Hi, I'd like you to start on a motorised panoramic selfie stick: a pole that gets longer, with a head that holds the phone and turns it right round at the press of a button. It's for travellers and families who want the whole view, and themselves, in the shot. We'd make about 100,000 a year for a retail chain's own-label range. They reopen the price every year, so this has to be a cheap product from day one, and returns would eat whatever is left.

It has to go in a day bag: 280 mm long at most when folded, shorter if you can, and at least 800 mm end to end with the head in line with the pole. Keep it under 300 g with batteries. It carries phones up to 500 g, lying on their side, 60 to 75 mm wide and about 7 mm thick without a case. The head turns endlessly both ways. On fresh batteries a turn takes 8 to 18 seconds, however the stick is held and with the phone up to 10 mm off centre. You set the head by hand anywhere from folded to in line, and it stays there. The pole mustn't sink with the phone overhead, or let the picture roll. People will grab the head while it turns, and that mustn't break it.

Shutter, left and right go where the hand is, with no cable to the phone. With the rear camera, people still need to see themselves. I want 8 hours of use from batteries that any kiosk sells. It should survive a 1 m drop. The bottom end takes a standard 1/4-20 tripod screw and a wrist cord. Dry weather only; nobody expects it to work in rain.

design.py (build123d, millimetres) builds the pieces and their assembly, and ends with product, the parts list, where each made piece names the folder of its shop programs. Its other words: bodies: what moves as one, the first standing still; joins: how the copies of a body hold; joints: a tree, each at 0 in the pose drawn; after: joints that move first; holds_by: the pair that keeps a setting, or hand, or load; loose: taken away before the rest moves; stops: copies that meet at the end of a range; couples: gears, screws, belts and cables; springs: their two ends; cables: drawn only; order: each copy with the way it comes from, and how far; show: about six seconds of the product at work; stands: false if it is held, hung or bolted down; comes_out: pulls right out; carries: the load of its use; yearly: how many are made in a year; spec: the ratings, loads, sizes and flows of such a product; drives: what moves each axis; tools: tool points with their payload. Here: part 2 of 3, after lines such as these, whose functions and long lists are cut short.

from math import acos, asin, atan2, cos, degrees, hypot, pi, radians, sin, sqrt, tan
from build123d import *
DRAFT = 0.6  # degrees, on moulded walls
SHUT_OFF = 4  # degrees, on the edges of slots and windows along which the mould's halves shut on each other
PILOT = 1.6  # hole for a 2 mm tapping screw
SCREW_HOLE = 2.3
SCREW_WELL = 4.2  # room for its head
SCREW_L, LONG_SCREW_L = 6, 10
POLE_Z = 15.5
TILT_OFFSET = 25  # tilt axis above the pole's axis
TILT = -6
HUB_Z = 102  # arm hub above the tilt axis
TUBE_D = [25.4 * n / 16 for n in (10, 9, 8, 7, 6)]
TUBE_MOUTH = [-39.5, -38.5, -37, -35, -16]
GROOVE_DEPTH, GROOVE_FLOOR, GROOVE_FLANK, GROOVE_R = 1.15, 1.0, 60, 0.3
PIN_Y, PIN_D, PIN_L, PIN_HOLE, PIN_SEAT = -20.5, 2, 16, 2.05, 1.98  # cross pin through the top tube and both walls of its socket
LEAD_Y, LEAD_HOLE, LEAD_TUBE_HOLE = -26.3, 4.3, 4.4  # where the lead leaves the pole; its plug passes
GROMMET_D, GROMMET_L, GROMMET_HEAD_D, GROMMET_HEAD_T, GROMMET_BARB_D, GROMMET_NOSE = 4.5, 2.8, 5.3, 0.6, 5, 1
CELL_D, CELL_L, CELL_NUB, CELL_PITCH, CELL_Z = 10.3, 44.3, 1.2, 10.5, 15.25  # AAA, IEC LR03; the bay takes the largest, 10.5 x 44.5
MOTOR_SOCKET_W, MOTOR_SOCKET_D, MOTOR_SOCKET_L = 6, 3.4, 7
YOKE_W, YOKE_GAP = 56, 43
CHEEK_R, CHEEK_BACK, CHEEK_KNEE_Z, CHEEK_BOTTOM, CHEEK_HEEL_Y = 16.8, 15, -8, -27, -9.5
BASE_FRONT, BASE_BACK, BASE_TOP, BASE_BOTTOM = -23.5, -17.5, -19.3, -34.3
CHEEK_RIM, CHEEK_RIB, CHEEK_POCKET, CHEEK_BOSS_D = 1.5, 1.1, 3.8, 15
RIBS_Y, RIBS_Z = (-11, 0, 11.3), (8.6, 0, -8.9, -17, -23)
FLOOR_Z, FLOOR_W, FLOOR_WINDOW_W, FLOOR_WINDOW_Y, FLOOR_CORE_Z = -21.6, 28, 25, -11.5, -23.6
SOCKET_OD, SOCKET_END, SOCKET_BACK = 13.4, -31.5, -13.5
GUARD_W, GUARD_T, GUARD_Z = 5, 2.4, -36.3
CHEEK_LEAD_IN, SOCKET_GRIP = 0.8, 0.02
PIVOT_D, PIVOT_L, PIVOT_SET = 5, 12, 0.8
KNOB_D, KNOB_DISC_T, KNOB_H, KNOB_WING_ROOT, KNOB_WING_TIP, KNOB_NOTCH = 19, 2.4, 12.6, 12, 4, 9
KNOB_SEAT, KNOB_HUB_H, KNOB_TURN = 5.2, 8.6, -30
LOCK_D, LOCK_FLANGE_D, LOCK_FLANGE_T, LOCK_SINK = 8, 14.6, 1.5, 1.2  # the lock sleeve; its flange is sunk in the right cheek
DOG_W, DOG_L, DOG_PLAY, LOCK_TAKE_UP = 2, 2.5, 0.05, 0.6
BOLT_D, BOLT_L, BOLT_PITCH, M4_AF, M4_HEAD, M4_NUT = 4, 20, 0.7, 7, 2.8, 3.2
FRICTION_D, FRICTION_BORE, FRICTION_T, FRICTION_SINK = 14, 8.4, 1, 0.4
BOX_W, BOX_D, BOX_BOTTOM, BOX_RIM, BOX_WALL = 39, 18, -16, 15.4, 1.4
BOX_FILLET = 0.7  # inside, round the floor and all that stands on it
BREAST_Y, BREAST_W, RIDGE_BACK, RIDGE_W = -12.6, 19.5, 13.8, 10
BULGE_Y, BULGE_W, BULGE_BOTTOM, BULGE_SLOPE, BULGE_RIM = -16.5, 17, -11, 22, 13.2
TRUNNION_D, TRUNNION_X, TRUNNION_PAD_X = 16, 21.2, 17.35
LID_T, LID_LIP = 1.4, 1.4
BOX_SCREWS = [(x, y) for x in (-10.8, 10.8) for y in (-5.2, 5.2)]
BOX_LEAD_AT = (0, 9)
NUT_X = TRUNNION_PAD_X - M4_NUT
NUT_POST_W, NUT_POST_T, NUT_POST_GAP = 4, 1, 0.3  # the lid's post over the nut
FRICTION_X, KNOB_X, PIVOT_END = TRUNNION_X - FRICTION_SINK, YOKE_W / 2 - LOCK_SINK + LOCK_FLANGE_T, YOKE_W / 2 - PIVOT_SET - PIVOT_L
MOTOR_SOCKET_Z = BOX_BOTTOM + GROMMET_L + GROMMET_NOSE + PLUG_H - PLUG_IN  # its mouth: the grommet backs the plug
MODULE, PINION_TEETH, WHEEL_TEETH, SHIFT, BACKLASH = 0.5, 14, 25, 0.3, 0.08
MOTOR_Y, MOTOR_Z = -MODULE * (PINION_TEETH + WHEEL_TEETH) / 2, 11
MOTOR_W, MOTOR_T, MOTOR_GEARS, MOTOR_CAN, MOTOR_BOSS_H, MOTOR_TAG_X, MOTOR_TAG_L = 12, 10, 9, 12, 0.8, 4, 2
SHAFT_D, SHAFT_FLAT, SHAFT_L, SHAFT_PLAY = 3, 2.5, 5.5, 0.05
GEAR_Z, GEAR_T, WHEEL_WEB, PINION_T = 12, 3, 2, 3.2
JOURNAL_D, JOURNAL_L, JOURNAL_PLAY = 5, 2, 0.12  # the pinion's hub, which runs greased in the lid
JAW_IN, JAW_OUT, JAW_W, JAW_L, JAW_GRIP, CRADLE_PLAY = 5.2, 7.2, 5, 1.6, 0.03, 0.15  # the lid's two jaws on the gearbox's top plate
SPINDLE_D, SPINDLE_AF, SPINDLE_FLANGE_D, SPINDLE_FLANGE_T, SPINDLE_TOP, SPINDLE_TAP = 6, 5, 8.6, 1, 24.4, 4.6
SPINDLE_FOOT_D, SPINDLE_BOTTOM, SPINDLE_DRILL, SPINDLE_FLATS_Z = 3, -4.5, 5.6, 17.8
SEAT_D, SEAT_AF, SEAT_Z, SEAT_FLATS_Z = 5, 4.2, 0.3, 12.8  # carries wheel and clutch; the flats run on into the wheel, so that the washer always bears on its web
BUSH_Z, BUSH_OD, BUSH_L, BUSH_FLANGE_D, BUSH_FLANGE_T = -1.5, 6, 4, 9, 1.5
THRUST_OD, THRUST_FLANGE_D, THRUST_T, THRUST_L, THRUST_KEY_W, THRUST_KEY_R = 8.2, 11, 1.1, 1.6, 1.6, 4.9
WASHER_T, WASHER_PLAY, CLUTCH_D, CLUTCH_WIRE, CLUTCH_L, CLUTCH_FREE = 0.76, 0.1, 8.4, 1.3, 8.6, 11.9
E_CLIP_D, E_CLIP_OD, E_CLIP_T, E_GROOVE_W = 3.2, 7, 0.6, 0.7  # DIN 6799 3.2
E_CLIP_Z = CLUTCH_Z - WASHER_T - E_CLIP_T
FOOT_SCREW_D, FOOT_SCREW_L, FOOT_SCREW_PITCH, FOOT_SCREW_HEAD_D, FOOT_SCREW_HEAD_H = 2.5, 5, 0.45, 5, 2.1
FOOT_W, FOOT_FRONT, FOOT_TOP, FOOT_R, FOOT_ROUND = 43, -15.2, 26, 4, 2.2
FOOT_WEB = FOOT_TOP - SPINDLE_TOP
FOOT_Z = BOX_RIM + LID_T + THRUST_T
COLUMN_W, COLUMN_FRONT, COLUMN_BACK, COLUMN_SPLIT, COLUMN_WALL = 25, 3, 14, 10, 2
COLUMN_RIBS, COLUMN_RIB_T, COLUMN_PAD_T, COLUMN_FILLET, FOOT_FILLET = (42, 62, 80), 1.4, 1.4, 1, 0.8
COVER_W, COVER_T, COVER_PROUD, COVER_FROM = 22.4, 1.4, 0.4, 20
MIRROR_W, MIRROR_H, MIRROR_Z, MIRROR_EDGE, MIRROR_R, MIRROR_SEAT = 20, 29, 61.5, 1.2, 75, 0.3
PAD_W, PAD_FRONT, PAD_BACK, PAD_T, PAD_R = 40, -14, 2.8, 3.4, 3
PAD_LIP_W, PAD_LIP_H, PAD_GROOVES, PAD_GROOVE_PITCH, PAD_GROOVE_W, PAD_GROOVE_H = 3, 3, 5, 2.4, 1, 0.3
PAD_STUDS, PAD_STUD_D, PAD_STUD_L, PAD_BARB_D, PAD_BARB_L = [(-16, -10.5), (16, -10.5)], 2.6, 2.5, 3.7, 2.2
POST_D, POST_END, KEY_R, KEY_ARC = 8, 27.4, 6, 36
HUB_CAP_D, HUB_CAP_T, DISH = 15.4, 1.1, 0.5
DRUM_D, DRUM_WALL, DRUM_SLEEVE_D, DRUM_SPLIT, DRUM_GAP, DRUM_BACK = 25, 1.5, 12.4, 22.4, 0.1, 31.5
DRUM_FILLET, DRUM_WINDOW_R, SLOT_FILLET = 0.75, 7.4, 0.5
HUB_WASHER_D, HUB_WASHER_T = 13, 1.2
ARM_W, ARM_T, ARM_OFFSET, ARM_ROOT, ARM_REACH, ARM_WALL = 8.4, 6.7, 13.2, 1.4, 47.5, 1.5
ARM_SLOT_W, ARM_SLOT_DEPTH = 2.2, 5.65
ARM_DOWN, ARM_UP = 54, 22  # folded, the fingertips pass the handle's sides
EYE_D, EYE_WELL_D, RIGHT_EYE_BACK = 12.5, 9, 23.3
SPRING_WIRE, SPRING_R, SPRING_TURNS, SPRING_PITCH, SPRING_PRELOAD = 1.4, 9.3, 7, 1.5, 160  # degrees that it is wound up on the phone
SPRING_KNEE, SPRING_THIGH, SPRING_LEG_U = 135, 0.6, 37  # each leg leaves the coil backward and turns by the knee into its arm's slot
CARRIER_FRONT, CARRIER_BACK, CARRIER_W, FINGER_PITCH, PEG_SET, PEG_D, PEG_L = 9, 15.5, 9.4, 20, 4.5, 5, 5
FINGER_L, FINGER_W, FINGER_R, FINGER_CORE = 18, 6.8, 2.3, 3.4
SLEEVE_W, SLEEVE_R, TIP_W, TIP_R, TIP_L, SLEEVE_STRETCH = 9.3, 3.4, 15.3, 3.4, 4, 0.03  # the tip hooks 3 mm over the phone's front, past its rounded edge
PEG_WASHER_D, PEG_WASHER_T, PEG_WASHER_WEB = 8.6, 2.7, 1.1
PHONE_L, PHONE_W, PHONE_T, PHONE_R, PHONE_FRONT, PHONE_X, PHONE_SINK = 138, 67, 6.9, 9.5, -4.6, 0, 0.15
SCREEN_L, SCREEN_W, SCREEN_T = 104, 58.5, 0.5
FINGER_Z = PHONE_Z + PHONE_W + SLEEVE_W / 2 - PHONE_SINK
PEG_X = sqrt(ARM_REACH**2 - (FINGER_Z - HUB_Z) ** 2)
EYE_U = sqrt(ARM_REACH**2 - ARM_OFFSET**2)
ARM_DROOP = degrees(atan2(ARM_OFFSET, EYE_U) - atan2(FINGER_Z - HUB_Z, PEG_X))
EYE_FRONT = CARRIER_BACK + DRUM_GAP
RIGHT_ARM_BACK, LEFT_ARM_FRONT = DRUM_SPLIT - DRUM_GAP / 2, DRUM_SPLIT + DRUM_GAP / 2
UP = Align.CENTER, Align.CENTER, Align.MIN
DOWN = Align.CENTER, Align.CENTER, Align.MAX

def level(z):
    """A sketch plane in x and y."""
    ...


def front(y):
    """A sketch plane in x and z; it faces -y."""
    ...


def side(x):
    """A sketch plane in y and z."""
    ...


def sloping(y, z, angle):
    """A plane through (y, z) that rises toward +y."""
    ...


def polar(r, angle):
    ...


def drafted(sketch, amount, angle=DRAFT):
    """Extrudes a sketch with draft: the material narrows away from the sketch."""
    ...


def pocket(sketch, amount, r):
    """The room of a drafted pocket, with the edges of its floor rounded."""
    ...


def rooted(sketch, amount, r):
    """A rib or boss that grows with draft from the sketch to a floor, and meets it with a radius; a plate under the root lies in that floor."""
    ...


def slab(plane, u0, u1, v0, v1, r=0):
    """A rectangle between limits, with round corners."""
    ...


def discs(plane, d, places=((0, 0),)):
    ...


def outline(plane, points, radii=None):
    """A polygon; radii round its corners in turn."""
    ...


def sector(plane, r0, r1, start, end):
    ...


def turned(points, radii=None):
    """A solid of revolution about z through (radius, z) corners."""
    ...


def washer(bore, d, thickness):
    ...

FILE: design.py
# ---------------------------------------------------------------- yoke


def cheek_outline(x, inset=0):
    shoulder = (CHEEK_BACK, sqrt(CHEEK_R**2 - CHEEK_BACK**2))
    knee_r, throat_r = CHEEK_KNEE_Z - CHEEK_BOTTOM, -CHEEK_R - BASE_FRONT
    with BuildSketch(side(x)) as sketch:
        with BuildLine():
            ThreePointArc((-CHEEK_R, 0), (0, CHEEK_R), shoulder)
            Line(shoulder, (CHEEK_BACK, CHEEK_KNEE_Z))
            RadiusArc((CHEEK_BACK, CHEEK_KNEE_Z), (CHEEK_BACK - knee_r + 1, CHEEK_BOTTOM + 0.1), knee_r)
            Line((CHEEK_BACK - knee_r + 1, CHEEK_BOTTOM + 0.1), (CHEEK_HEEL_Y, CHEEK_BOTTOM))
            RadiusArc((CHEEK_HEEL_Y, CHEEK_BOTTOM), (BASE_BACK, BASE_BOTTOM + 0.1), -9)
            Polyline((BASE_BACK, BASE_BOTTOM + 0.1), (BASE_FRONT, BASE_BOTTOM), (BASE_FRONT, BASE_TOP))
            RadiusArc((BASE_FRONT, BASE_TOP), (-CHEEK_R, BASE_TOP + throat_r + 1), -throat_r - 1)
            Line((-CHEEK_R, BASE_TOP + throat_r + 1), (-CHEEK_R, 0))
        make_face()
        fillet(sketch.vertices().sort_by_distance((*shoulder, 0))[0], 6)
        if inset:
            offset(amount=-inset)
    return sketch.sketch


def cheek_pockets(x):
    """The fields between a cheek's rim, ribs and boss."""
    with BuildSketch(side(x)) as sketch:
        add(side(0).to_local_coords(cheek_outline(0, CHEEK_RIM)))
        with Locations((BASE_FRONT, 0)):
            Rectangle(8.4, 80, mode=Mode.SUBTRACT)
        Circle(CHEEK_BOSS_D / 2, mode=Mode.SUBTRACT)
        for y in RIBS_Y:
            top = CHEEK_R if y == 0 else RIBS_Z[0]
            with Locations((y, top)):
                Rectangle(CHEEK_RIB, top - RIBS_Z[-1], align=(Align.CENTER, Align.MAX), mode=Mode.SUBTRACT)
        with Locations(*[(0, z) for z in RIBS_Z]):
            Rectangle(60, CHEEK_RIB, mode=Mode.SUBTRACT)
        with Locations((0, CHEEK_BOSS_D / 2), (0, -CHEEK_BOSS_D / 2)):
            Rectangle(8, 2, mode=Mode.SUBTRACT)
    return [face for face in sketch.sketch.faces() if face.area > 6]


def socket_ribs(plane):
    """Ribs and keys at the socket's floor"""
    tip, root = (GROOVE_FLOOR / 2 + 2 * SOCKET_GRIP + rise / tan(radians(GROOVE_FLANK)) for rise in (0.2, 2))
    with BuildSketch(plane) as ribs:
        with PolarLocations(TUBE_D[4] / 2, 4, 45):
            Rectangle(2, 1.2)
    with BuildSketch(plane) as keys:
        with PolarLocations(TUBE_D[4] / 2 - GROOVE_DEPTH, 2):
            Polygon((0.2, -tip), (2, -root), (2, root), (0.2, tip), align=None)
    return ribs.sketch, keys.sketch


def make_yoke():
    half, pole, depth = YOKE_W / 2, -TILT_OFFSET, CHEEK_BACK - BASE_FRONT + 1
    with BuildPart() as part:
        extrude(cheek_outline(0), half, both=True)
        chamfer([e for e in part.edges() if abs(abs(e.center().X) - half) < 0.01], 0.3)
        # between the cheeks: a lead-in for the head, a floor with a ledge along each side, and a window
        add(drafted(slab(front(BASE_FRONT), -YOKE_GAP / 2, YOKE_GAP / 2, BASE_TOP, 2 * CHEEK_R), -depth, -DRAFT), mode=Mode.SUBTRACT)
        with BuildPart(mode=Mode.SUBTRACT):
            rim, face = YOKE_GAP / 2 + CHEEK_LEAD_IN, YOKE_GAP / 2 - 0.5
            revolve(outline(Plane.XZ, [(-rim - 1, CHEEK_R + 1), (-face, CHEEK_R + face - rim), (face, CHEEK_R + face - rim), (rim + 1, CHEEK_R + 1)]), Axis.X)
            split(bisect_by=level(CHEEK_R / 2), keep=Keep.TOP)
        with BuildPart(mode=Mode.SUBTRACT):
            extrude(outline(side(0), [(BASE_FRONT, BASE_TOP), (FLOOR_WINDOW_Y, FLOOR_Z), (CHEEK_BACK, FLOOR_Z - 0.4), (CHEEK_BACK, 0), (BASE_FRONT, 0)]), half, both=True)
            add(drafted(slab(front(BASE_FRONT), -FLOOR_W / 2, FLOOR_W / 2, BASE_BOTTOM, 1), -depth, -DRAFT), mode=Mode.INTERSECT)
        with BuildSketch(level(BASE_BOTTOM)):
            w = FLOOR_WINDOW_W / 2
            with BuildLine():
                ThreePointArc((-w, FLOOR_WINDOW_Y + 10), (0, FLOOR_WINDOW_Y), (w, FLOOR_WINDOW_Y + 10))
                Polyline((w, FLOOR_WINDOW_Y + 10), (w + 0.6, CHEEK_BACK), (-w - 0.6, CHEEK_BACK), (-w, FLOOR_WINDOW_Y + 10))
            make_face()
        extrude(amount=-BASE_BOTTOM, mode=Mode.SUBTRACT)
        # socket for the pole, and the guard over the lead
        for end in (SOCKET_END, SOCKET_BACK):
            add(drafted(discs(front(BASE_FRONT), SOCKET_OD, [(0, pole)]), BASE_FRONT - end))
        extrude(outline(front(SOCKET_END), [(-GUARD_W / 2, pole), (GUARD_W / 2, pole), (GUARD_W / 2 - 0.5, GUARD_Z), (0.5 - GUARD_W / 2, GUARD_Z)]), -GUARD_T)
        with BuildPart(mode=Mode.SUBTRACT):  # the tube is pressed between four ribs, and a tapered key wedges in each of its grooves against twist
            seat, (ribs, keys) = SOCKET_END - TUBE_MOUTH[4], socket_ribs(front(TUBE_MOUTH[4]).shift_origin((0, TUBE_MOUTH[4], pole)))
            add(drafted(discs(front(SOCKET_END), TUBE_D[4] + 0.7, [(0, pole)]), seat))
            add(drafted(ribs, -seat), mode=Mode.SUBTRACT)
            extrude(discs(front(SOCKET_END), TUBE_D[4] - 2 * SOCKET_GRIP, [(0, pole)]), seat)
            add(drafted(keys, -seat), mode=Mode.SUBTRACT)
            add(drafted(discs(front(SOCKET_END), TUBE_D[4] + 1.2, [(0, pole)]), -1.8, 45))
        extrude(discs(level(BASE_BOTTOM), PIN_SEAT, [(0, PIN_Y)]), PIN_L + 0.6, mode=Mode.SUBTRACT)
        extrude(discs(level(pole), LEAD_HOLE, [(0, LEAD_Y)]), -SOCKET_OD, mode=Mode.SUBTRACT)
        for s in (-1, 1):
            # the base is cored from behind
            add(drafted(slab(front(BASE_FRONT + 2.2), s * (SOCKET_OD / 2 + 1), s * (YOKE_GAP / 2 - 0.5), BASE_BOTTOM + 2.2, FLOOR_CORE_Z), -depth, -DRAFT), mode=Mode.SUBTRACT)
            for face in cheek_pockets(s * half):
                add(drafted(face, -s * CHEEK_POCKET), mode=Mode.SUBTRACT)
        add(drafted(discs(side(half), LOCK_D + 0.35), -half / 2), mode=Mode.SUBTRACT)
        extrude(discs(side(half), CHEEK_BOSS_D + 0.4), -LOCK_SINK, mode=Mode.SUBTRACT)
        add(drafted(discs(side(-half), PIVOT_D + 0.27), half / 2), mode=Mode.SUBTRACT)
    return part.part


def make_pivot_pin():
    """Its grooved half, at z = 0, is driven into the motor housing as far as a rib; the plain half turns in the left cheek."""
    return grooved_pin(PIVOT_D, PIVOT_L, PIVOT_L / 2)


def dogs(plane, d, play=0):
    """A cross within a circle."""
    with BuildSketch(plane) as sketch:
        for turn in (0, 90):
            Rectangle(d + 1, DOG_W + 2 * play, rotation=turn)
        Circle(d / 2, mode=Mode.INTERSECT)
    return sketch.sketch


def make_lock_sleeve():
    """The right pivot, and a keyed washer under the knob: its four dogs stand in the motor housing, so that knob, bolt and nut tilt as one and the lock keeps its setting.
    The flange bears on the cheek at z = 0"""
    bore, r, shank = BOLT_D / 2 + 0.15, LOCK_D / 2, KNOB_X - LOCK_FLANGE_T - FRICTION_X - LOCK_TAKE_UP
    lean = (shank + DOG_L) * tan(radians(DRAFT))
    tip = -shank - DOG_L
    with BuildPart() as part:
        extrude(discs(level(-shank), LOCK_FLANGE_D), shank + LOCK_FLANGE_T)
        extrude(dogs(level(-shank), LOCK_FLANGE_D), -DOG_L)
        add(turned([(bore, tip), (r - lean - 0.4, tip), (r - lean, tip + 0.4), (r, 0), (LOCK_FLANGE_D / 2, 0), (LOCK_FLANGE_D / 2, LOCK_FLANGE_T), (bore + lean + 0.02, LOCK_FLANGE_T)]), mode=Mode.INTERSECT)
        chamfer([e for e in part.faces().group_by(Axis.Z)[0].edges() if e.geom_type == GeomType.LINE], 0.3)
    return part.part


def make_friction_washer():
    return washer(FRICTION_BORE, FRICTION_D, FRICTION_T)


def hexagon(z, across):
    with BuildSketch(level(z)) as sketch:
        RegularPolygon(across / 2, 6, major_radius=False)
    return sketch.sketch


def make_wing_knob():
    """The disc bears on the lock sleeve at z = 0; the wings stand along y. Finger-tight it clamps the cheek with 280 N between sleeve and rubber washer, and the tilt holds 1 N m or more."""
    r = KNOB_D / 2
    with BuildPart() as part:
        wing = [(-KNOB_WING_ROOT / 2, 0), (KNOB_WING_ROOT / 2, 0), (KNOB_WING_TIP / 2, KNOB_H), (-KNOB_WING_TIP / 2, KNOB_H)]
        extrude(outline(front(0), wing, [0, 0, 1.9, 1.9]), r, both=True)
        add(turned([(0, 0), (r - 0.1, 0), (r - 1, KNOB_H), (0, KNOB_H)]), mode=Mode.INTERSECT)
        add(turned([(0, 0), (r, 0), (r - 0.1, KNOB_DISC_T - 0.6), (6.2, KNOB_DISC_T + 1.6), (5.4, KNOB_HUB_H), (0, KNOB_HUB_H)], [0, 0, 0.8, 1.5, 0, 0]))
        notch = [(-KNOB_NOTCH / 2 + 0.8, KNOB_HUB_H), (KNOB_NOTCH / 2 - 0.8, KNOB_HUB_H), (KNOB_NOTCH / 2 + 0.8, KNOB_H), (-KNOB_NOTCH / 2 - 0.8, KNOB_H)]
        extrude(outline(side(0), notch), r, both=True, mode=Mode.SUBTRACT)
        extrude(hexagon(KNOB_SEAT, M4_AF - 0.04), KNOB_H, mode=Mode.SUBTRACT)
        add(drafted(discs(level(0), BOLT_D + 0.4), KNOB_SEAT), mode=Mode.SUBTRACT)
        add(drafted(discs(level(0), 2.6, [(0, -6.2), (0, 6.2)]), KNOB_HUB_H - 2), mode=Mode.SUBTRACT)  # cored
    return part.part


# ---------------------------------------------------------------- motor housing and pan drive


def box_plan(z, inset=0, bulge=True):
    """Two wings, a ridge behind and a breast in front, with or without the motor's bulge."""
    w, d = BOX_W / 2, BOX_D / 2
    nose = [((BULGE_W / 2, BULGE_Y), 1.9), ((BREAST_W / 2, BREAST_Y), 0)] if bulge else [((BREAST_W / 2, BREAST_Y), 0)]
    half = [*nose, ((BREAST_W / 2 + 2.6, -d - 0.5), 3), ((w, -d), 2.5), ((w, d), 2.5), ((RIDGE_W / 2 + 4, d + 0.5), 3), ((RIDGE_W / 2, RIDGE_BACK), 4)]
    corners = half + [((-x, y), r) for (x, y), r in half[::-1]]
    with BuildSketch(level(z)) as sketch:
        add(outline(Plane.XY, *zip(*corners)))
        if inset:
            offset(amount=-inset, kind=Kind.INTERSECTION)
    return sketch.sketch


def over_rim(lift=0):
    """All that lies over the housing's rim, which drops at the bulge."""
    drop = BOX_RIM - BULGE_RIM
    rim = [(BULGE_Y - 1 - lift / 2, BULGE_RIM - 1 + lift), (BULGE_Y + drop - lift / 2, BOX_RIM + lift), (BOX_W, BOX_RIM + lift), (BOX_W, BOX_W), (BULGE_Y - 5 - lift / 2, BOX_W)]
    with BuildPart() as part:
        extrude(outline(side(0), rim), BOX_W, both=True)
    return part.part


def box_body(inset=0):
    floor = sloping(BULGE_Y, BULGE_BOTTOM + inset, -BULGE_SLOPE)
    with BuildPart() as part:
        add(drafted(box_plan(BOX_RIM, inset), BOX_BOTTOM + inset - BOX_RIM))
        with BuildPart(mode=Mode.SUBTRACT):
            add(drafted(slab(level(BOX_BOTTOM - 1), -BOX_W, BOX_W, BREAST_Y + inset + 0.25, -BOX_W), 10))
            split(bisect_by=floor, keep=Keep.BOTTOM)
    return part.part


def box_ribs():
    """Screw towers, the bosses of the lower bearing and the grommet, the seats of motor and socket, the nut's pocket and the pivot pin's stop"""
    motor_end, cradle = MOTOR_Z - MOTOR_GEARS - MOTOR_CAN, MOTOR_Y + MOTOR_T / 2 + CRADLE_PLAY
    (lead_x, lead_y), floor = BOX_LEAD_AT, BOX_BOTTOM + BOX_WALL
    socket_x, socket_y, socket_top = MOTOR_SOCKET_W / 2 + 0.15, MOTOR_SOCKET_D / 2 + 0.15, MOTOR_SOCKET_Z + MOTOR_SOCKET_L - 2
    rim, nut_room = M4_AF / 2 + 1, M4_AF / 2 + 0.15
    with BuildPart() as part:
        add(rooted(slab(level(socket_top), lead_x - socket_x - 1, lead_x + socket_x + 1, lead_y - socket_y - 1, BOX_D), floor - socket_top, BOX_FILLET))
        add(drafted(slab(level(socket_top), lead_x - socket_x, lead_x + socket_x, lead_y - socket_y, lead_y + socket_y), MOTOR_SOCKET_Z - socket_top), mode=Mode.SUBTRACT)
        add(drafted(slab(level(BOX_BOTTOM + GROMMET_L), lead_x - GROMMET_BARB_D / 2 - 0.03, lead_x + GROMMET_BARB_D / 2 + 0.03, 0, BOX_W), socket_top - floor, -DRAFT), mode=Mode.SUBTRACT)
        for place in BOX_SCREWS:
            add(rooted(discs(level(0), SCREW_WELL + 2.2, [place]), floor, BOX_FILLET))
        add(rooted(discs(level(BUSH_Z), BUSH_OD + 2.6), floor - BUSH_Z, BOX_FILLET))
        for s, stop, r in ((-1, PIVOT_END - 0.05, BOX_FILLET + 0.3), (1, NUT_X - 0.1, 0)):
            x = s * (MOTOR_W / 2 + CRADLE_PLAY)
            add(drafted(slab(level(MOTOR_Z - 2), x, x + s * 6, cradle - 8.55, cradle - 7.45), BOX_BOTTOM - MOTOR_Z, -DRAFT))
            corner = [(x, cradle - 2), (x, cradle), (x - s * 1.2, cradle), (x - s * 1.2, cradle + 1), (x + s * 2, cradle + 1), (x + s * 2, cradle - 2)]
            add(rooted(outline(level(MOTOR_Z - 2), corner), floor - MOTOR_Z + 2, BOX_FILLET))
            add(drafted(slab(level(motor_end), s * 3, s * BULGE_W, BULGE_Y, MOTOR_Y - 1.6), BOX_BOTTOM - motor_end, -DRAFT))
            add(rooted(slab(level(rim), s * (stop - 1.1), s * BOX_W / 2, -nut_room - 1.1, nut_room + 1.1), floor - rim, BOX_FILLET))
            add(pocket(slab(level(rim), s * stop, s * (TRUNNION_PAD_X + 0.08), -nut_room, nut_room, r), floor - rim, BOX_FILLET), mode=Mode.SUBTRACT)
        add(drafted(slab(level(-M4_AF / sqrt(3) - 0.05), NUT_X - 0.5, BOX_W, -0.5, 0.5), BOX_BOTTOM, -DRAFT))
        add(box_body(BOX_WALL / 2), mode=Mode.INTERSECT)
    return part.part


def make_motor_housing():
    wall = BOX_W / 2 - BOX_WALL + 0.4
    with BuildPart() as part:
        add(box_body())
        fillet(part.faces().sort_by(Axis.Z)[0].edges(), 0.6)
        for s in (-1, 1):
            extrude(discs(side(s * wall), TRUNNION_D), s * (TRUNNION_X - wall))
        with BuildPart(mode=Mode.SUBTRACT) as room:
            add(box_body(BOX_WALL))
            fillet(room.faces().sort_by(Axis.Z)[0].edges(), BOX_FILLET)
        add(box_ribs())
        add(over_rim(), mode=Mode.SUBTRACT)
        extrude(discs(level(BUSH_Z), BUSH_OD - 0.06), -3, mode=Mode.SUBTRACT)
        add(pocket(discs(level(BUSH_Z - 3), BUSH_OD - 0.1), BOX_BOTTOM + BOX_WALL - BUSH_Z + 3, BOX_FILLET), mode=Mode.SUBTRACT)
        add(drafted(discs(level(BOX_BOTTOM), SCREW_WELL + 0.2, BOX_SCREWS), -BOX_BOTTOM - BOX_WALL), mode=Mode.SUBTRACT)
        extrude(discs(level(0), SCREW_HOLE, BOX_SCREWS), -2, mode=Mode.SUBTRACT)
        extrude(discs(level(BOX_BOTTOM), LEAD_HOLE, [BOX_LEAD_AT]), GROMMET_L, mode=Mode.SUBTRACT)
        extrude(discs(side(TRUNNION_X), BOLT_D + 0.4), NUT_X - 1.5 - TRUNNION_X, mode=Mode.SUBTRACT)
        # on the right, the rubber washer's recess and the slots for the lock sleeve's dogs; on the left, the pivot pin's seat
        extrude(discs(side(TRUNNION_X), FRICTION_D + 0.2), -FRICTION_SINK, mode=Mode.SUBTRACT)
        extrude(dogs(side(FRICTION_X), LOCK_D + 0.1, DOG_PLAY), -DOG_L, mode=Mode.SUBTRACT)
        extrude(discs(side(-TRUNNION_X), PIVOT_D - 0.04), TRUNNION_X - PIVOT_END, mode=Mode.SUBTRACT)
        add(drafted(discs(side(-TRUNNION_X), PIVOT_D + 0.6), 0.5, 45), mode=Mode.SUBTRACT)
    return part.part


def thrust_key(z, play=0):
    return slab(level(z), -THRUST_KEY_W / 2 - play, THRUST_KEY_W / 2 + play, THRUST_OD / 2 - 0.5, THRUST_KEY_R + play)


def make_motor_lid():
    """It holds the bearings of both spindle and pinion, and so the gears' centre distance. Its jaws grip the gearbox, take its torque and press the motor onto its ledges."""
    top = BOX_RIM + LID_T
    with BuildPart() as part:
        extrude(box_plan(top), BULGE_RIM - top - 1)
        add(over_rim(), mode=Mode.INTERSECT)
        add(over_rim(LID_T), mode=Mode.SUBTRACT)
        for s in (-1, 1):  # lips inside the wings, jaws on the motor
            with BuildPart():
                extrude(box_plan(BOX_RIM, BOX_WALL + 0.08), -LID_LIP)
                extrude(box_plan(BOX_RIM, BOX_WALL + 1.1), -LID_LIP, mode=Mode.SUBTRACT)
                split(bisect_by=side(s * 14.5), keep=Keep.TOP if s > 0 else Keep.BOTTOM)
            plate, tip = MOTOR_W / 2 - JAW_GRIP, MOTOR_Z - JAW_L
            with BuildPart():
                add(drafted(slab(level(BOX_RIM), s * JAW_IN, s * JAW_OUT, MOTOR_Y - JAW_W / 2, MOTOR_Y + JAW_W / 2), tip - BOX_RIM))
                step = [(0, MOTOR_Z - JAW_GRIP), (s * plate, MOTOR_Z - JAW_GRIP), (s * plate, tip + 0.5), (s * (plate + 0.4), tip), (0, tip)]
                extrude(outline(front(MOTOR_Y), step), JAW_W, both=True, mode=Mode.SUBTRACT)
        (x, y), socket_top = BOX_LEAD_AT, MOTOR_SOCKET_Z + MOTOR_SOCKET_L + 0.1  # a post keeps the socket down
        add(drafted(slab(level(socket_top), x - 2, x + 2, y + 0.4, y + MOTOR_SOCKET_D / 2), BOX_RIM - socket_top, -DRAFT))
        x, nut_top = NUT_X + NUT_POST_T, M4_AF / sqrt(3) + NUT_POST_GAP  # another keeps the nut in its pocket while the bolt is out
        add(drafted(slab(level(nut_top), x - NUT_POST_T / 2, x + NUT_POST_T / 2, -NUT_POST_W / 2, NUT_POST_W / 2), BOX_RIM - nut_top, -DRAFT))
        add(drafted(discs(level(0), SCREW_WELL - 0.2, BOX_SCREWS), BOX_RIM, -DRAFT))
        add(drafted(discs(level(0), PILOT, BOX_SCREWS), SCREW_L), mode=Mode.SUBTRACT)
        extrude(discs(level(top), THRUST_OD - 0.06), -LID_T, mode=Mode.SUBTRACT)
        extrude(thrust_key(top, 0.1), -LID_T, mode=Mode.SUBTRACT)
        extrude(discs(level(top), JOURNAL_D + JOURNAL_PLAY, [(0, MOTOR_Y)]), -LID_T, mode=Mode.SUBTRACT)
    return part.part


def make_thrust_bush():
    """Upper journal, keyed in the lid; the clamp's foot rides on its flange and keeps it in"""
    bore, r = SPINDLE_D / 2 + 0.05, THRUST_OD / 2
    with BuildPart() as part:
        add(turned([(bore + 0.2, -THRUST_L), (r - 0.2, -THRUST_L), (r, 0.2 - THRUST_L), (r, 0), (THRUST_FLANGE_D / 2, 0), (THRUST_FLANGE_D / 2, THRUST_T), (bore, THRUST_T), (bore, 0.2 - THRUST_L)]))
        extrude(thrust_key(0), 0.2 - THRUST_L)
    return part.part


def make_sintered_bush():
    bore, r = SPINDLE_FOOT_D / 2, BUSH_OD / 2
    end = BUSH_FLANGE_T - BUSH_L
    return turned([(bore, end), (r - 0.2, end), (r, end + 0.2), (r, 0), (BUSH_FLANGE_D / 2, 0), (BUSH_FLANGE_D / 2, BUSH_FLANGE_T), (bore + 0.2, BUSH_FLANGE_T), (bore, BUSH_FLANGE_T - 0.2)])


def spindle_profile():
    """(radius, z) from the foot up: lower journal, the seat whose end keeps the bush in, flange, upper journal."""
    foot, seat, r, flange = SPINDLE_FOOT_D / 2 - 0.025, SEAT_D / 2, SPINDLE_D / 2, GEAR_Z + WHEEL_WEB
    return [(foot - 0.3, SPINDLE_BOTTOM), (foot, SPINDLE_BOTTOM + 0.3), (foot, SEAT_Z), (seat - 0.3, SEAT_Z), (seat, SEAT_Z + 0.3), (seat, flange), (SPINDLE_FLANGE_D / 2, flange),
            (SPINDLE_FLANGE_D / 2, flange + SPINDLE_FLANGE_T), (r, flange + SPINDLE_FLANGE_T), (r, SPINDLE_TOP - 0.3), (r - 0.3, SPINDLE_TOP)]


def make_spindle():
    """Carries the clamp on two flats, and the clutch's washers on two more; its groove sets the spring's length"""
    with BuildPart() as part:
        add(turned([(0, SPINDLE_BOTTOM), *spindle_profile(), (0, SPINDLE_TOP)]))
        for s in (-1, 1):
            extrude(slab(level(SPINDLE_FLATS_Z), s * SPINDLE_AF / 2, s * SPINDLE_D, -SPINDLE_D, SPINDLE_D), SPINDLE_TOP, mode=Mode.SUBTRACT)
            extrude(slab(level(SEAT_Z), s * SEAT_AF / 2, s * SEAT_D, -SEAT_D, SEAT_D), SEAT_FLATS_Z - SEAT_Z, mode=Mode.SUBTRACT)
        add(Pos(0, 0, E_CLIP_Z) * washer(E_CLIP_D, SPINDLE_D, E_GROOVE_W), mode=Mode.SUBTRACT)
        drill = (FOOT_SCREW_D - FOOT_SCREW_PITCH) / 2
        end, tapped = SPINDLE_TOP - SPINDLE_DRILL, SPINDLE_TOP - SPINDLE_TAP
        add(turned([(0, end - 0.6 * drill), (drill, end), (drill, tapped), (FOOT_SCREW_D / 2, tapped), (FOOT_SCREW_D / 2, SPINDLE_TOP), (0, SPINDLE_TOP)]), mode=Mode.SUBTRACT)
    return part.part

def gear_outline(teeth, shift, phase):
    """Involute teeth of 20 degrees; one tooth stands at the angle phase."""
    pitch = MODULE * teeth / 2
    base, tip, root = pitch * cos(radians(20)), pitch + MODULE * (1 + shift), pitch - MODULE * (1.25 - shift)
    involute = lambda r: tan(acos(base / r)) - acos(base / r)
    at_base = (MODULE * (pi / 2 + 2 * shift * tan(radians(20))) - BACKLASH / 2) / (2 * pitch) + involute(pitch)
    start = max(base, root)
    flank = [(r, degrees(at_base - involute(r))) for r in (start + (tip - start) * (k / 4) ** 1.5 for k in range(5))]
    with BuildSketch() as sketch:
        with BuildLine():
            for k in range(teeth):
                a, step, foot = phase + 360 * k / teeth, 360 / teeth, flank[0][1]
                for s in (-1, 1):
                    Spline(*[polar(r, a + s * half) for r, half in flank])
                    if root < base:
                        Line(polar(root, a + s * foot), polar(base, a + s * foot))
                ThreePointArc(polar(tip, a - flank[-1][1]), polar(tip, a), polar(tip, a + flank[-1][1]))
                ThreePointArc(polar(root, a + foot), polar(root, a + step / 2), polar(root, a + step - foot))
        make_face()
    return sketch.sketch


def shaft_section(z, play=0):
    """The motor's 3 mm D shaft, its flat toward -y."""
    with BuildSketch(level(z)) as sketch:
        Circle((SHAFT_D + play) / 2)
        with Locations((0, SHAFT_D / 2 - SHAFT_FLAT - play / 2)):
            Rectangle(SHAFT_D, SHAFT_D, align=(Align.CENTER, Align.MAX), mode=Mode.SUBTRACT)
    return sketch.sketch


def make_pinion():
    """The shaft's flat drives it; its round hub is the outer journal"""
    r, end = JOURNAL_D / 2, PINION_T + JOURNAL_L
    with BuildPart() as part:
        extrude(gear_outline(PINION_TEETH, SHIFT, 90), PINION_T, dir=(0, 0, 1))
        add(turned([(0, PINION_T), (r, PINION_T), (r, end - 0.4), (r - 0.4, end), (0, end)]))
        add(drafted(shaft_section(0, SHAFT_PLAY), end, -DRAFT), mode=Mode.SUBTRACT)
    return part.part


def make_pan_wheel():
    """Its web is pinched between the spindle's flange and a sprung washer: a slip clutch"""
    with BuildPart() as part:
        extrude(gear_outline(WHEEL_TEETH, -SHIFT, -90 + 180 / WHEEL_TEETH), GEAR_T, dir=(0, 0, 1))
        extrude(discs(level(WHEEL_WEB), SPINDLE_FLANGE_D + 0.4), GEAR_T, mode=Mode.SUBTRACT)
        extrude(discs(level(0), SEAT_D + 0.08), GEAR_T, mode=Mode.SUBTRACT)
    return part.part


def make_gear_motor():
    end = -MOTOR_GEARS - MOTOR_CAN
    with BuildPart() as part:
        Box(MOTOR_W, MOTOR_T, 1.5, align=DOWN)
        with Locations((0, 0, 1 - MOTOR_GEARS)):
            Box(MOTOR_W, MOTOR_T, 1, align=DOWN)
        extrude(discs(level(-0.5), 2, [(s * (MOTOR_W / 2 - 1.1), s * (1.1 - MOTOR_T / 2)) for s in (-1, 1)]), 1 - MOTOR_GEARS)
        extrude(discs(level(0.8 - MOTOR_GEARS), 5.8, [(-1.8, -1.8)]), 3.2)
        Cylinder(2, MOTOR_BOSS_H, align=UP)
        Cylinder(SHAFT_D / 2 + 0.03, 4, mode=Mode.SUBTRACT)
        with BuildSketch(level(-MOTOR_GEARS)):
            Circle(MOTOR_W / 2)
            Rectangle(MOTOR_W + 1, MOTOR_T, mode=Mode.INTERSECT)
        extrude(amount=-MOTOR_CAN)
        extrude(discs(level(end), 4), -0.6)
        with Locations((-MOTOR_TAG_X, 0.4, end), (MOTOR_TAG_X, 0.4, end)):
            Box(0.4, 1.6, MOTOR_TAG_L, align=DOWN)
    return part.part


def make_motor_shaft():
    with BuildPart() as part:
        extrude(discs(level(-4.5), SHAFT_D), 4.5 + MOTOR_BOSS_H + 0.1)
        extrude(shaft_section(MOTOR_BOSS_H + 0.1), SHAFT_L - MOTOR_BOSS_H - 0.1)
        with BuildSketch(level(-4.5)):
            Circle(3.3)
            with PolarLocations(3.5, 22):
                Rectangle(0.9, 0.5)
        extrude(amount=2.8)
    return part.part


def clutch_hole():
    with BuildSketch() as sketch:
        Circle((SEAT_D + WASHER_PLAY) / 2)
        Rectangle(SEAT_AF + WASHER_PLAY, SPINDLE_D, mode=Mode.INTERSECT)
    return sketch.sketch


def make_clutch_washer():
    """Keyed on the spindle's flats, one at each end of the spring"""
    with BuildPart() as part:
        extrude(discs(level(0), SPINDLE_FLANGE_D), WASHER_T)
        extrude(clutch_hole(), WASHER_T, mode=Mode.SUBTRACT)
    return part.part


def make_clutch_spring():
    """Pressed 3.3 mm, it gives 90 N, at which the wheel slips at 0.14 N m: under the motor's stall on spent cells. Nothing is adjusted"""
    return washer(CLUTCH_D - 2 * CLUTCH_WIRE, CLUTCH_D, CLUTCH_L)


# ---------------------------------------------------------------- clamp


def column_outline(y, inset=0, bottom=FOOT_Z):
    half = COLUMN_W / 2 - inset
    with BuildSketch(front(y)) as sketch:
        with BuildLine():
            Polyline((-half, HUB_Z), (-half, bottom), (half, bottom), (half, HUB_Z))
            ThreePointArc((half, HUB_Z), (0, HUB_Z + half), (-half, HUB_Z))
        make_face()
    return sketch.sketch


def cover_outline(y, play=0):
    with BuildSketch(front(y)) as sketch:
        add(slab(Plane.XY, -COVER_W / 2 - play, COVER_W / 2 + play, COVER_FROM - play, HUB_Z, 1))
        with Locations((0, HUB_Z)):
            Circle(DRUM_D / 2 + 0.4 - play, mode=Mode.SUBTRACT)
        fillet(sketch.vertices().group_by(Axis.Y)[-1], 0.5)
    return sketch.sketch


def foot_body():
    half = FOOT_W / 2
    near = half - (COLUMN_BACK - FOOT_FRONT) * tan(radians(DRAFT))
    with BuildPart() as part:
        with BuildSketch(level(FOOT_Z)):
            add(outline(Plane.XY, [(-near, FOOT_FRONT), (near, FOOT_FRONT), (half, COLUMN_BACK), (-half, COLUMN_BACK)], [FOOT_R] * 4))
        extrude(amount=FOOT_TOP - FOOT_Z)
        fillet(part.faces().sort_by(Axis.Z)[0].edges(), FOOT_ROUND)
        fillet(part.faces().sort_by(Axis.Z)[-1].edges(), 0.5)
    return part.part


def column_room():
    """Four pockets between ribs, all their corners round; the last has a pad behind the hub cap's recess, and the post's boss"""
    hub, inner = [(0, HUB_Z)], COLUMN_FRONT + COLUMN_WALL
    pad, ramp = inner + COLUMN_PAD_T, HUB_Z - COLUMN_W / 2 + 2
    with BuildPart() as room:
        add(drafted(column_outline(COLUMN_BACK, COLUMN_WALL + 0.2, COVER_FROM + 1), COLUMN_BACK - inner))
        for z in COLUMN_RIBS:
            add(drafted(slab(front(inner), -COLUMN_W, COLUMN_W, z - COLUMN_RIB_T / 2, z + COLUMN_RIB_T / 2), inner - COLUMN_BACK), mode=Mode.SUBTRACT)
        extrude(outline(side(0), [(inner, ramp - 3 * COLUMN_PAD_T), (pad, ramp), (pad, HUB_Z + COLUMN_W), (inner, HUB_Z + COLUMN_W)]), COLUMN_W, both=True, mode=Mode.SUBTRACT)
        add(drafted(discs(front(inner), DRUM_SLEEVE_D, hub), inner - COLUMN_BACK), mode=Mode.SUBTRACT)
        corners = [e for e in room.edges() if e.bounding_box().max.Y < pad + 0.1 or e.bounding_box().size.Y > COLUMN_WALL and e.center().Z < ramp - 5]
        fillet(corners, COLUMN_FILLET)
    return room.part


def make_clamp_column():
    """Foot, column and hub post in one; the column is open behind, the foot under the pad."""
    hub, stem = [(0, HUB_Z)], FOOT_TOP - 2
    with BuildPart() as part:
        add(drafted(column_outline(COLUMN_SPLIT, 0, stem), COLUMN_SPLIT - COLUMN_FRONT))
        fillet([e for e in part.faces().sort_by(Axis.Y)[0].edges() if e.center().Z > FOOT_TOP], 0.8)
        add(drafted(column_outline(COLUMN_SPLIT, 0, stem), COLUMN_SPLIT - COLUMN_BACK))
        add(foot_body())
        add(column_room(), mode=Mode.SUBTRACT)
        extrude(cover_outline(COLUMN_BACK, 0.1), COVER_T - COVER_PROUD, dir=(0, -1, 0), mode=Mode.SUBTRACT)
        # the post and its key, which ends the travel of both arms
        add(drafted(discs(front(COLUMN_BACK), POST_D, hub), COLUMN_BACK - POST_END))
        key = sector(front(COLUMN_BACK).shift_origin((0, COLUMN_BACK, HUB_Z)), POST_D / 2 - 1, KEY_R, 90 - KEY_ARC / 2, 90 + KEY_ARC / 2)
        add(drafted(key, COLUMN_BACK - POST_END + 0.2))
        add(drafted(discs(front(POST_END), PILOT, hub), LONG_SCREW_L - HUB_WASHER_T + 0.7), mode=Mode.SUBTRACT)
        extrude(discs(front(COLUMN_FRONT), HUB_CAP_D + 0.2, hub), -DISH - HUB_CAP_T, mode=Mode.SUBTRACT)
        add(drafted(discs(front(COLUMN_FRONT), DRUM_SLEEVE_D - 4, hub), COLUMN_FRONT - COLUMN_BACK + 2), mode=Mode.SUBTRACT)
        add(drafted(discs(front(COLUMN_BACK - 2), POST_D - 3.4, hub), -4), mode=Mode.SUBTRACT)
        # the foot: seat for the spindle, pockets and the pad's holes
        with BuildSketch(level(FOOT_Z)):
            Circle(SPINDLE_D / 2 + 0.02)
            Rectangle(SPINDLE_AF + 0.04, SPINDLE_D + 1, mode=Mode.INTERSECT)
        extrude(amount=SPINDLE_TOP - FOOT_Z, mode=Mode.SUBTRACT)
        extrude(discs(level(SPINDLE_TOP), FOOT_SCREW_D + 0.3), FOOT_WEB, mode=Mode.SUBTRACT)
        depth = FOOT_TOP - FOOT_Z - 2
        add(pocket(slab(level(FOOT_TOP), -4.2, 4.2, PAD_FRONT + 1.5, -5, 1), -depth, FOOT_FILLET), mode=Mode.SUBTRACT)
        for s in (-1, 1):
            add(pocket(slab(level(FOOT_TOP), s * 5.6, s * 12.8, PAD_FRONT + 1.5, PAD_BACK - 1.2, 1), -depth, FOOT_FILLET), mode=Mode.SUBTRACT)
            add(pocket(slab(level(FOOT_TOP), s * 14.2, s * 18.6, -7.4, PAD_BACK - 1.2, 1), -depth, FOOT_FILLET), mode=Mode.SUBTRACT)
            add(pocket(slab(level(FOOT_Z), s * 12.6, s * 18.6, COLUMN_FRONT + 0.6, COLUMN_BACK - 2.8, 1), depth, FOOT_FILLET), mode=Mode.SUBTRACT)
        add(drafted(discs(level(FOOT_Z), PAD_BARB_D + 0.5, PAD_STUDS), FOOT_TOP - PAD_STUD_L - FOOT_Z), mode=Mode.SUBTRACT)
        extrude(discs(level(FOOT_TOP), PAD_STUD_D, PAD_STUDS), -PAD_STUD_L, mode=Mode.SUBTRACT)
    return part.part


def mirror_outline(y, play=0):
    return slab(front(y), -MIRROR_W / 2 - play, MIRROR_W / 2 + play, MIRROR_Z - MIRROR_H / 2 - play, MIRROR_Z + MIRROR_H / 2 + play, 1.5 + play)


def make_column_cover():
    back = COLUMN_BACK + COVER_PROUD
    with BuildPart() as part:
        extrude(cover_outline(back), COVER_T, dir=(0, -1, 0))
        extrude(mirror_outline(back, 0.1), MIRROR_SEAT, mode=Mode.SUBTRACT)
    return part.part


def make_mirror():
    """Convex, for framing with the phone's rear camera."""
    seat = COLUMN_BACK + COVER_PROUD - MIRROR_SEAT
    centre = seat + MIRROR_EDGE - sqrt(MIRROR_R**2 - (MIRROR_W / 2) ** 2 - (MIRROR_H / 2) ** 2)
    with BuildPart() as part:
        add(drafted(mirror_outline(seat), -5, 2))
        with Locations((0, centre, MIRROR_Z)):
            Sphere(MIRROR_R, mode=Mode.INTERSECT)
    return part.part


def make_phone_pad():
    """Ribbed, with a lip along its front that keeps the phone's lower edge in."""
    top, lip = FOOT_TOP + PAD_T, PAD_FRONT + PAD_LIP_W
    with BuildPart() as part:
        add(drafted(slab(level(FOOT_TOP), -PAD_W / 2, PAD_W / 2, PAD_FRONT, PAD_BACK, PAD_R), PAD_T + PAD_LIP_H, 3))
        fillet(part.faces().sort_by(Axis.Z)[-1].edges(), 0.7)
        extrude(outline(side(0), [(lip - 0.4, top + PAD_LIP_H), (lip, top), (PAD_BACK, top), (PAD_BACK, top + PAD_LIP_H)]), PAD_W, both=True, mode=Mode.SUBTRACT)
        for k in range(PAD_GROOVES):
            y, half = lip + (k + 1) * PAD_GROOVE_PITCH - PAD_GROOVE_W / 2, PAD_GROOVE_W / 2
            groove = [(y - half, top), (y - half + PAD_GROOVE_H, top - PAD_GROOVE_H), (y + half - PAD_GROOVE_H, top - PAD_GROOVE_H), (y + half, top)]
            extrude(outline(side(0), groove), PAD_W, both=True, mode=Mode.SUBTRACT)
        r, tip = PAD_STUD_D / 2, -PAD_STUD_L - PAD_BARB_L
        stud = turned([(0, 0), (r, 0), (r, -PAD_STUD_L), (PAD_BARB_D / 2, -PAD_STUD_L), (r - 0.3, tip), (0, tip)])
        with Locations(*[(x, y, FOOT_TOP) for x, y in PAD_STUDS]):
            add(stud)
        room = FOOT_SCREW_HEAD_D / 2 + 0.3  # over the foot's screw
        add(drafted(slab(level(FOOT_TOP), -room, room, -room, 2 * room, 2), FOOT_SCREW_HEAD_H + 0.2, 3), mode=Mode.SUBTRACT)
    return part.part


def arm_outline(y, hand):
    """Bar and eye; hand is 1 for the right arm and -1 for the left."""
    root, inner, outer = ARM_ROOT - ARM_W / 2, ARM_OFFSET - ARM_W / 2, ARM_OFFSET + ARM_W / 2
    with BuildSketch(front(y)) as sketch:
        add(outline(Plane.XY, [(hand * u, v) for u, v in ((root, inner), (EYE_U, inner), (EYE_U, outer), (root, outer))], [0, 0, 0, ARM_W / 2]))
        with Locations((hand * EYE_U, ARM_OFFSET)):
            Circle(EYE_D / 2)
    return sketch.sketch


def drum(face, end, r):
    """From the face between the drums to its closed end, whose edge has the radius r."""
    top = DRUM_D / 2 - abs(end - face) * tan(radians(DRAFT))
    with BuildPart() as part:
        revolve(outline(Plane.XY, [(0, face), (DRUM_D / 2, face), (top, end), (0, end)], [0, 0, r, 0]), Axis.Y)
    return part.part


def spring_room(hand):
    """The ring between a drum's wall and its sleeve. The right sleeve is a cone, since the mould's halves shut along the edges of its gap"""
    face, floor = (RIGHT_ARM_BACK, COLUMN_BACK + DRUM_GAP + DRUM_WALL) if hand > 0 else (LEFT_ARM_FRONT, DRUM_BACK - DRUM_WALL)
    depth, sleeve, wall = abs(face - floor), DRUM_SLEEVE_D / 2 - 0.1, DRUM_D / 2 - DRUM_WALL
    lean = depth * tan(radians(DRAFT))
    root = [(sleeve + depth * tan(radians(SHUT_OFF)), floor)]
    if hand < 0:  # a step behind the hub washer's well
        step, boss = POST_END - 1.6, HUB_WASHER_D / 2 + 1.7
        root = [(boss, floor), (boss - 0.05, step), (sleeve + 0.05, step)]
    with BuildPart() as part:
        revolve(outline(Plane.XY, [(wall - lean, floor), *root, (sleeve, face), (wall, face)], [DRUM_FILLET, DRUM_FILLET]), Axis.Y)
    return part.part


def hub_bore(hand):
    """Runs on the post; the ends of its gap meet the post's key"""
    ends = sorted(90 + hand * (ARM_DROOP + a) for a in (-KEY_ARC / 2 - ARM_UP, KEY_ARC / 2 + ARM_DOWN))
    with BuildPart() as part:
        add(drafted(discs(front(COLUMN_BACK), POST_D + 0.2), COLUMN_BACK - DRUM_BACK))
        add(drafted(sector(front(COLUMN_BACK), POST_D / 2 - 1, DRUM_WINDOW_R if hand > 0 else DRUM_SLEEVE_D / 2 + 0.3, *ends), COLUMN_BACK - DRUM_BACK))
    return part.part


def arm_slot(y, hand):
    """A pocket for the spring's knee, and a narrow slot for its leg; the thick walls beside it keep the arm from twisting."""
    (knee_u, knee_v), knee_r = spring_knee()
    root, end, half = ARM_ROOT - ARM_W / 2 + ARM_WALL, EYE_U - EYE_D / 2 - 0.5, ARM_SLOT_W / 2
    horn, outer, inner = knee_u - knee_r + half, ARM_OFFSET + ARM_W / 2 - ARM_WALL, ARM_OFFSET - ARM_W / 2 + ARM_WALL - 0.3
    corners = [((root, inner), 0), ((root + 3, knee_v - 1.5), 0), ((horn, knee_v - 1.5), 0), ((horn, ARM_OFFSET - half), knee_r - half), ((end, ARM_OFFSET - half), 0.8), ((end, ARM_OFFSET + half), 0.8),
               ((knee_u - 1, ARM_OFFSET + half), 0), ((knee_u - 4, outer), 0), ((root, outer), 2.6)]
    return outline(front(y), [(hand * u, v) for (u, v), _ in corners], [r for _, r in corners])


def arm(hand):
    """The slot for the spring's leg opens at the face between the two drums."""
    face = RIGHT_ARM_BACK if hand > 0 else LEFT_ARM_FRONT
    eye = [(hand * EYE_U, ARM_OFFSET)]
    drum_end = COLUMN_BACK + DRUM_GAP if hand > 0 else DRUM_BACK
    eye_back = RIGHT_EYE_BACK if hand > 0 else face + ARM_T
    thick = min(ARM_T, face - EYE_FRONT) if hand > 0 else ARM_T
    with BuildPart() as part:
        add(drafted(arm_outline(face, hand), hand * thick))
        if hand < 0:
            fillet(part.faces().sort_by(Axis.Y)[-1].edges(), 0.6)
        add(drum(face, drum_end, 0.3 if hand > 0 else 1.6))
        add(drafted(discs(front(face), EYE_D, eye), face - (eye_back if hand > 0 else EYE_FRONT)))
        with BuildPart(mode=Mode.SUBTRACT):
            add(spring_room(hand))
            add(pocket(arm_slot(face, hand), hand * ARM_SLOT_DEPTH, SLOT_FILLET))
            # the leg bears on a rib under its tip and on one over its knee
            for u, s in ((SPRING_LEG_U - 3, -1), (spring_knee()[0][0] + 1, 1)):
                rib = slab(front(face), hand * u, hand * (u + 1.2), ARM_OFFSET + s * (SPRING_WIRE / 2 + 0.06), ARM_OFFSET + s * ARM_SLOT_W)
                add(drafted(rib, hand * thick, -DRAFT), mode=Mode.SUBTRACT)
        add(hub_bore(hand), mode=Mode.SUBTRACT)
        if hand < 0:
            add(drafted(discs(front(DRUM_BACK), HUB_WASHER_D + 0.5), DRUM_BACK - POST_END + 0.1), mode=Mode.SUBTRACT)
            extrude(discs(front(DRUM_BACK), HUB_CAP_D + 0.2), HUB_CAP_T, mode=Mode.SUBTRACT)
        add(drafted(discs(front(EYE_FRONT), PEG_D + 0.2, eye), -PEG_L), mode=Mode.SUBTRACT)
        add(drafted(discs(front(eye_back), EYE_WELL_D, eye), eye_back - CARRIER_BACK - PEG_L + 0.1), mode=Mode.SUBTRACT)
    return part.part


def make_right_arm():
    return arm(1)


def make_left_arm():
    return arm(-1)


def spring_knee():
    """Middle (u, v) and radius of the bend that turns a leg along its arm."""
    way, heading = Vector(polar(1, SPRING_KNEE - 90)), Vector(polar(1, SPRING_KNEE))
    start = way * SPRING_R + heading * SPRING_THIGH
    r = (ARM_OFFSET - start.Y) / (1 + way.Y)
    middle = start + way * r
    return (middle.X, middle.Y), r


def spring_shin():
    """From the knee to the tip."""
    return SPRING_LEG_U - spring_knee()[0][0]


def spring_wrap():
    """It grows as the arms rise: the load winds the coil up."""
    return 360 * SPRING_TURNS - 2 * (180 - SPRING_KNEE + ARM_DROOP)


def spring_path():
    """The wire's middle, from the tip of the right leg round the coil to the tip of the left."""
    x, z = polar(SPRING_R, SPRING_KNEE - 90 - ARM_DROOP)
    height, knee_r = SPRING_PITCH * spring_wrap() / 360, spring_knee()[1]
    coil = Plane((0, DRUM_SPLIT - height / 2, 0), x_dir=(x, 0, z), z_dir=(0, 1, 0)) * Edge.make_helix(SPRING_PITCH, height, SPRING_R)
    with BuildLine() as path:
        add(coil)
        for start, tangent in ((coil @ 0, -(coil % 0)), (coil @ 1, coil % 1)):
            heading = Vector(tangent.X, 0, tangent.Z).normalized()
            knee = Plane(start + heading * SPRING_THIGH, x_dir=heading, z_dir=heading.cross(Vector(start.X, 0, start.Z)))
            u, v = polar(knee_r, SPRING_KNEE - 90)
            Line(start, knee.origin)
            bend = TangentArc(knee.origin, knee.from_local_coords((u, v + knee_r)), tangent=heading)
            Line(bend @ 1, bend @ 1 + (bend % 1) * spring_shin())
    return path.wire()


def make_arm_spring():
    """One torsion spring of stress-relieved music wire pulls both arms down on the phone, each with 5.4 N; with the arms at their stops its coil bears 1280 MPa, 0.6 of its strength."""
    path = spring_path()
    with BuildPart() as part:
        with BuildSketch(Plane(path @ 0, z_dir=path % 0)):
            Circle(SPRING_WIRE / 2)
        sweep(path=path, is_frenet=True)
    return part.part


def make_hub_washer():
    return washer(SCREW_HOLE, HUB_WASHER_D, HUB_WASHER_T)


def make_hub_cap():
    return turned([(0, 0), (HUB_CAP_D / 2, 0), (HUB_CAP_D / 2, HUB_CAP_T - 0.3), (HUB_CAP_D / 2 - 0.3, HUB_CAP_T), (0, HUB_CAP_T)])


def rounded_square(y, w, r, x=0):
    return slab(front(y), x - w / 2, x + w / 2, -w / 2, w / 2, r)


def make_finger_carrier():
    """The peg is the origin's axis; the outer finger stands toward +x."""
    fingers = (-PEG_SET, FINGER_PITCH - PEG_SET)
    with BuildPart() as part:
        add(drafted(slab(front(CARRIER_FRONT), fingers[0] - CARRIER_W / 2, fingers[1] + CARRIER_W / 2, -CARRIER_W / 2, CARRIER_W / 2, SLEEVE_R + 0.4), CARRIER_FRONT - CARRIER_BACK))
        fillet(part.faces().sort_by(Axis.Y)[-1].edges(), 0.5)
        add(drafted(discs(front(CARRIER_BACK), PEG_D), -PEG_L))
        chamfer(part.faces().sort_by(Axis.Y)[-1].edges(), 0.3)
        for x in fingers:
            add(drafted(rounded_square(CARRIER_FRONT, FINGER_W, FINGER_R, x), FINGER_L))
            add(drafted(discs(front(CARRIER_BACK), FINGER_CORE, [(x, 0)]), CARRIER_BACK - CARRIER_FRONT + FINGER_L - 2), mode=Mode.SUBTRACT)
        for z in (0.6, -3.4):
            add(drafted(slab(front(CARRIER_BACK), PEG_D / 2 + 0.8, fingers[1] - FINGER_CORE / 2 - 1.2, z, z + 2.8, 0.8), CARRIER_BACK - CARRIER_FRONT - 1.8), mode=Mode.SUBTRACT)
        add(drafted(discs(front(CARRIER_BACK + PEG_L), PILOT), LONG_SCREW_L - PEG_WASHER_WEB + 1), mode=Mode.SUBTRACT)
    return part.part


def make_finger_sleeve():
    """Its thicker tip overhangs the phone's front edge."""
    tip = CARRIER_FRONT - FINGER_L
    with BuildPart() as part:
        extrude(rounded_square(tip, TIP_W, TIP_R), -TIP_L)
        fillet(part.faces().sort_by(Axis.Y)[0].edges(), 0.8)
        extrude(rounded_square(CARRIER_FRONT, SLEEVE_W, SLEEVE_R), FINGER_L - TIP_L)
        add(drafted(rounded_square(CARRIER_FRONT, FINGER_W * (1 - SLEEVE_STRETCH), FINGER_R), FINGER_L), mode=Mode.SUBTRACT)
    return part.part


def make_peg_washer():
    r = PEG_WASHER_D / 2
    return turned([(SCREW_HOLE / 2, 0), (r, 0), (r, PEG_WASHER_T), (SCREW_WELL / 2, PEG_WASHER_T), (SCREW_WELL / 2, PEG_WASHER_WEB), (SCREW_HOLE / 2, PEG_WASHER_WEB)])


def make_phone():
    with BuildPart() as part:
        extrude(slab(front(0), -PHONE_L / 2, PHONE_L / 2, -PHONE_W / 2, PHONE_W / 2, PHONE_R), -PHONE_T)
        fillet(part.edges().filter_by(Plane.XZ), 2.6)
        extrude(slab(front(0), -SCREEN_L / 2, SCREEN_L / 2, -SCREEN_W / 2, SCREEN_W / 2), -SCREEN_T, mode=Mode.SUBTRACT)
        with BuildSketch(front(0)):
            with Locations((60, 0)):
                Circle(5.4)
            with Locations((-60, 0)):
                SlotOverall(11, 1.4, rotation=90)
            with Locations((-60, -10.5)):
                Circle(1.3)
            with Locations((-64, 0)):
                Circle(0.8)
        extrude(amount=-SCREEN_T, mode=Mode.SUBTRACT)
        extrude(discs(front(PHONE_T), 7, [(-61, 22)]), -0.7)
    return part.part


def make_phone_screen():
    with BuildPart() as part:
        extrude(slab(front(0), -SCREEN_L / 2, SCREEN_L / 2, -SCREEN_W / 2, SCREEN_W / 2), -SCREEN_T)
    return part.part


# ---------------------------------------------------------------- standard parts


def cross_recess(z, span, depth):
    with BuildPart() as part:
        with Locations((0, 0, z)):
            for turn in (0, 90):
                Box(span, span / 4, depth, rotation=(0, 0, turn), align=DOWN)
    return part.part


def pan_head_screw(d, length, head_d, head_h, point):
    """point: the length over which the tip narrows."""
    with BuildPart() as part:
        tip = 0.1 * d if point > d / 2 else d / 2 - point
        add(turned([(0, -length), (tip, -length), (d / 2, point - length), (d / 2, 0), (head_d / 2, 0), (head_d / 2, head_h / 2), (head_d / 3, head_h), (0, head_h)]))
        add(cross_recess(head_h, 0.55 * head_d, head_h / 2), mode=Mode.SUBTRACT)
    return part.part


def make_case_screw():
    return pan_head_screw(2, SCREW_L, 3.8, 1.66, 1.6)


def make_clamp_screw():
    return pan_head_screw(2, LONG_SCREW_L, 3.8, 1.66, 1.6)


def make_foot_screw():
    return pan_head_screw(FOOT_SCREW_D, FOOT_SCREW_L, FOOT_SCREW_HEAD_D, FOOT_SCREW_HEAD_H, 0.3)


def m4_hexagon(height):
    with BuildPart() as part:
        extrude(hexagon(0, M4_AF), height)
        add(turned([(0, 0), (M4_AF / 2, 0), (4.1, 0.43), (4.1, height - 0.43), (M4_AF / 2, height), (0, height)]), mode=Mode.INTERSECT)
    return part.part


def make_tilt_bolt():
    with BuildPart() as part:
        add(m4_hexagon(M4_HEAD))
        add(turned([(0, -BOLT_L), (BOLT_D / 2 - 0.45, -BOLT_L), (BOLT_D / 2, 0.45 - BOLT_L), (BOLT_D / 2, 0), (0, 0)]))
        add(cross_recess(M4_HEAD, BOLT_D, M4_HEAD / 2), mode=Mode.SUBTRACT)
    return part.part


def make_tilt_nut():
    with BuildPart() as part:
        add(m4_hexagon(M4_NUT))
        extrude(discs(level(0), BOLT_D), M4_NUT, mode=Mode.SUBTRACT)
    return part.part


def make_clutch_clip():
    """Open toward +x."""
    with BuildPart() as part:
        add(washer(E_CLIP_D, E_CLIP_OD, E_CLIP_T))
        extrude(slab(level(0), 0, E_CLIP_OD, -0.42 * E_CLIP_D, 0.42 * E_CLIP_D), E_CLIP_T, mode=Mode.SUBTRACT)
    return part.part


def grooved_pin(d, length, grooved):
    """Three grooves; the ridges beside them stand out by 0.15 to 0.25 and bite into the plastic, but aren't drawn"""
    r, lead = d / 2, d / 10
    with BuildPart() as part:
        add(turned([(0, 0), (r - lead, 0), (r, lead), (r, length - lead), (r - lead, length), (0, length)]))
        with BuildSketch():
            with PolarLocations(r, 3):
                Rectangle(0.3, 0.3, rotation=45)
        extrude(amount=grooved, mode=Mode.SUBTRACT)
    return part.part


def make_cross_pin():
    return grooved_pin(PIN_D, PIN_L, PIN_L)


def make_cell():
    r, top = CELL_D / 2, CELL_L - CELL_NUB
    return turned([(0, 0), (r - 0.4, 0), (r, 0.5), (r, top - 0.5), (r - 0.4, top), (1.85, top), (1.85, CELL_L), (0, CELL_L)])


# ---------------------------------------------------------------- places

POLE = Pos(0, 0, POLE_Z)
YOKE = Pos(0, 0, POLE_Z + TILT_OFFSET)
HEAD = YOKE * Rot(TILT, 0, 0)
HUB = HEAD * Pos(0, 0, HUB_Z)
KNOB = HEAD * Pos(KNOB_X, 0, 0) * Rot(KNOB_TURN, 0, 0) * Rot(0, 90, 0)
CARRIERS = [HEAD * Pos(PEG_X, 0, FINGER_Z), HEAD * Pos(-PEG_X, 0, FINGER_Z) * Rot(0, 180, 0)]
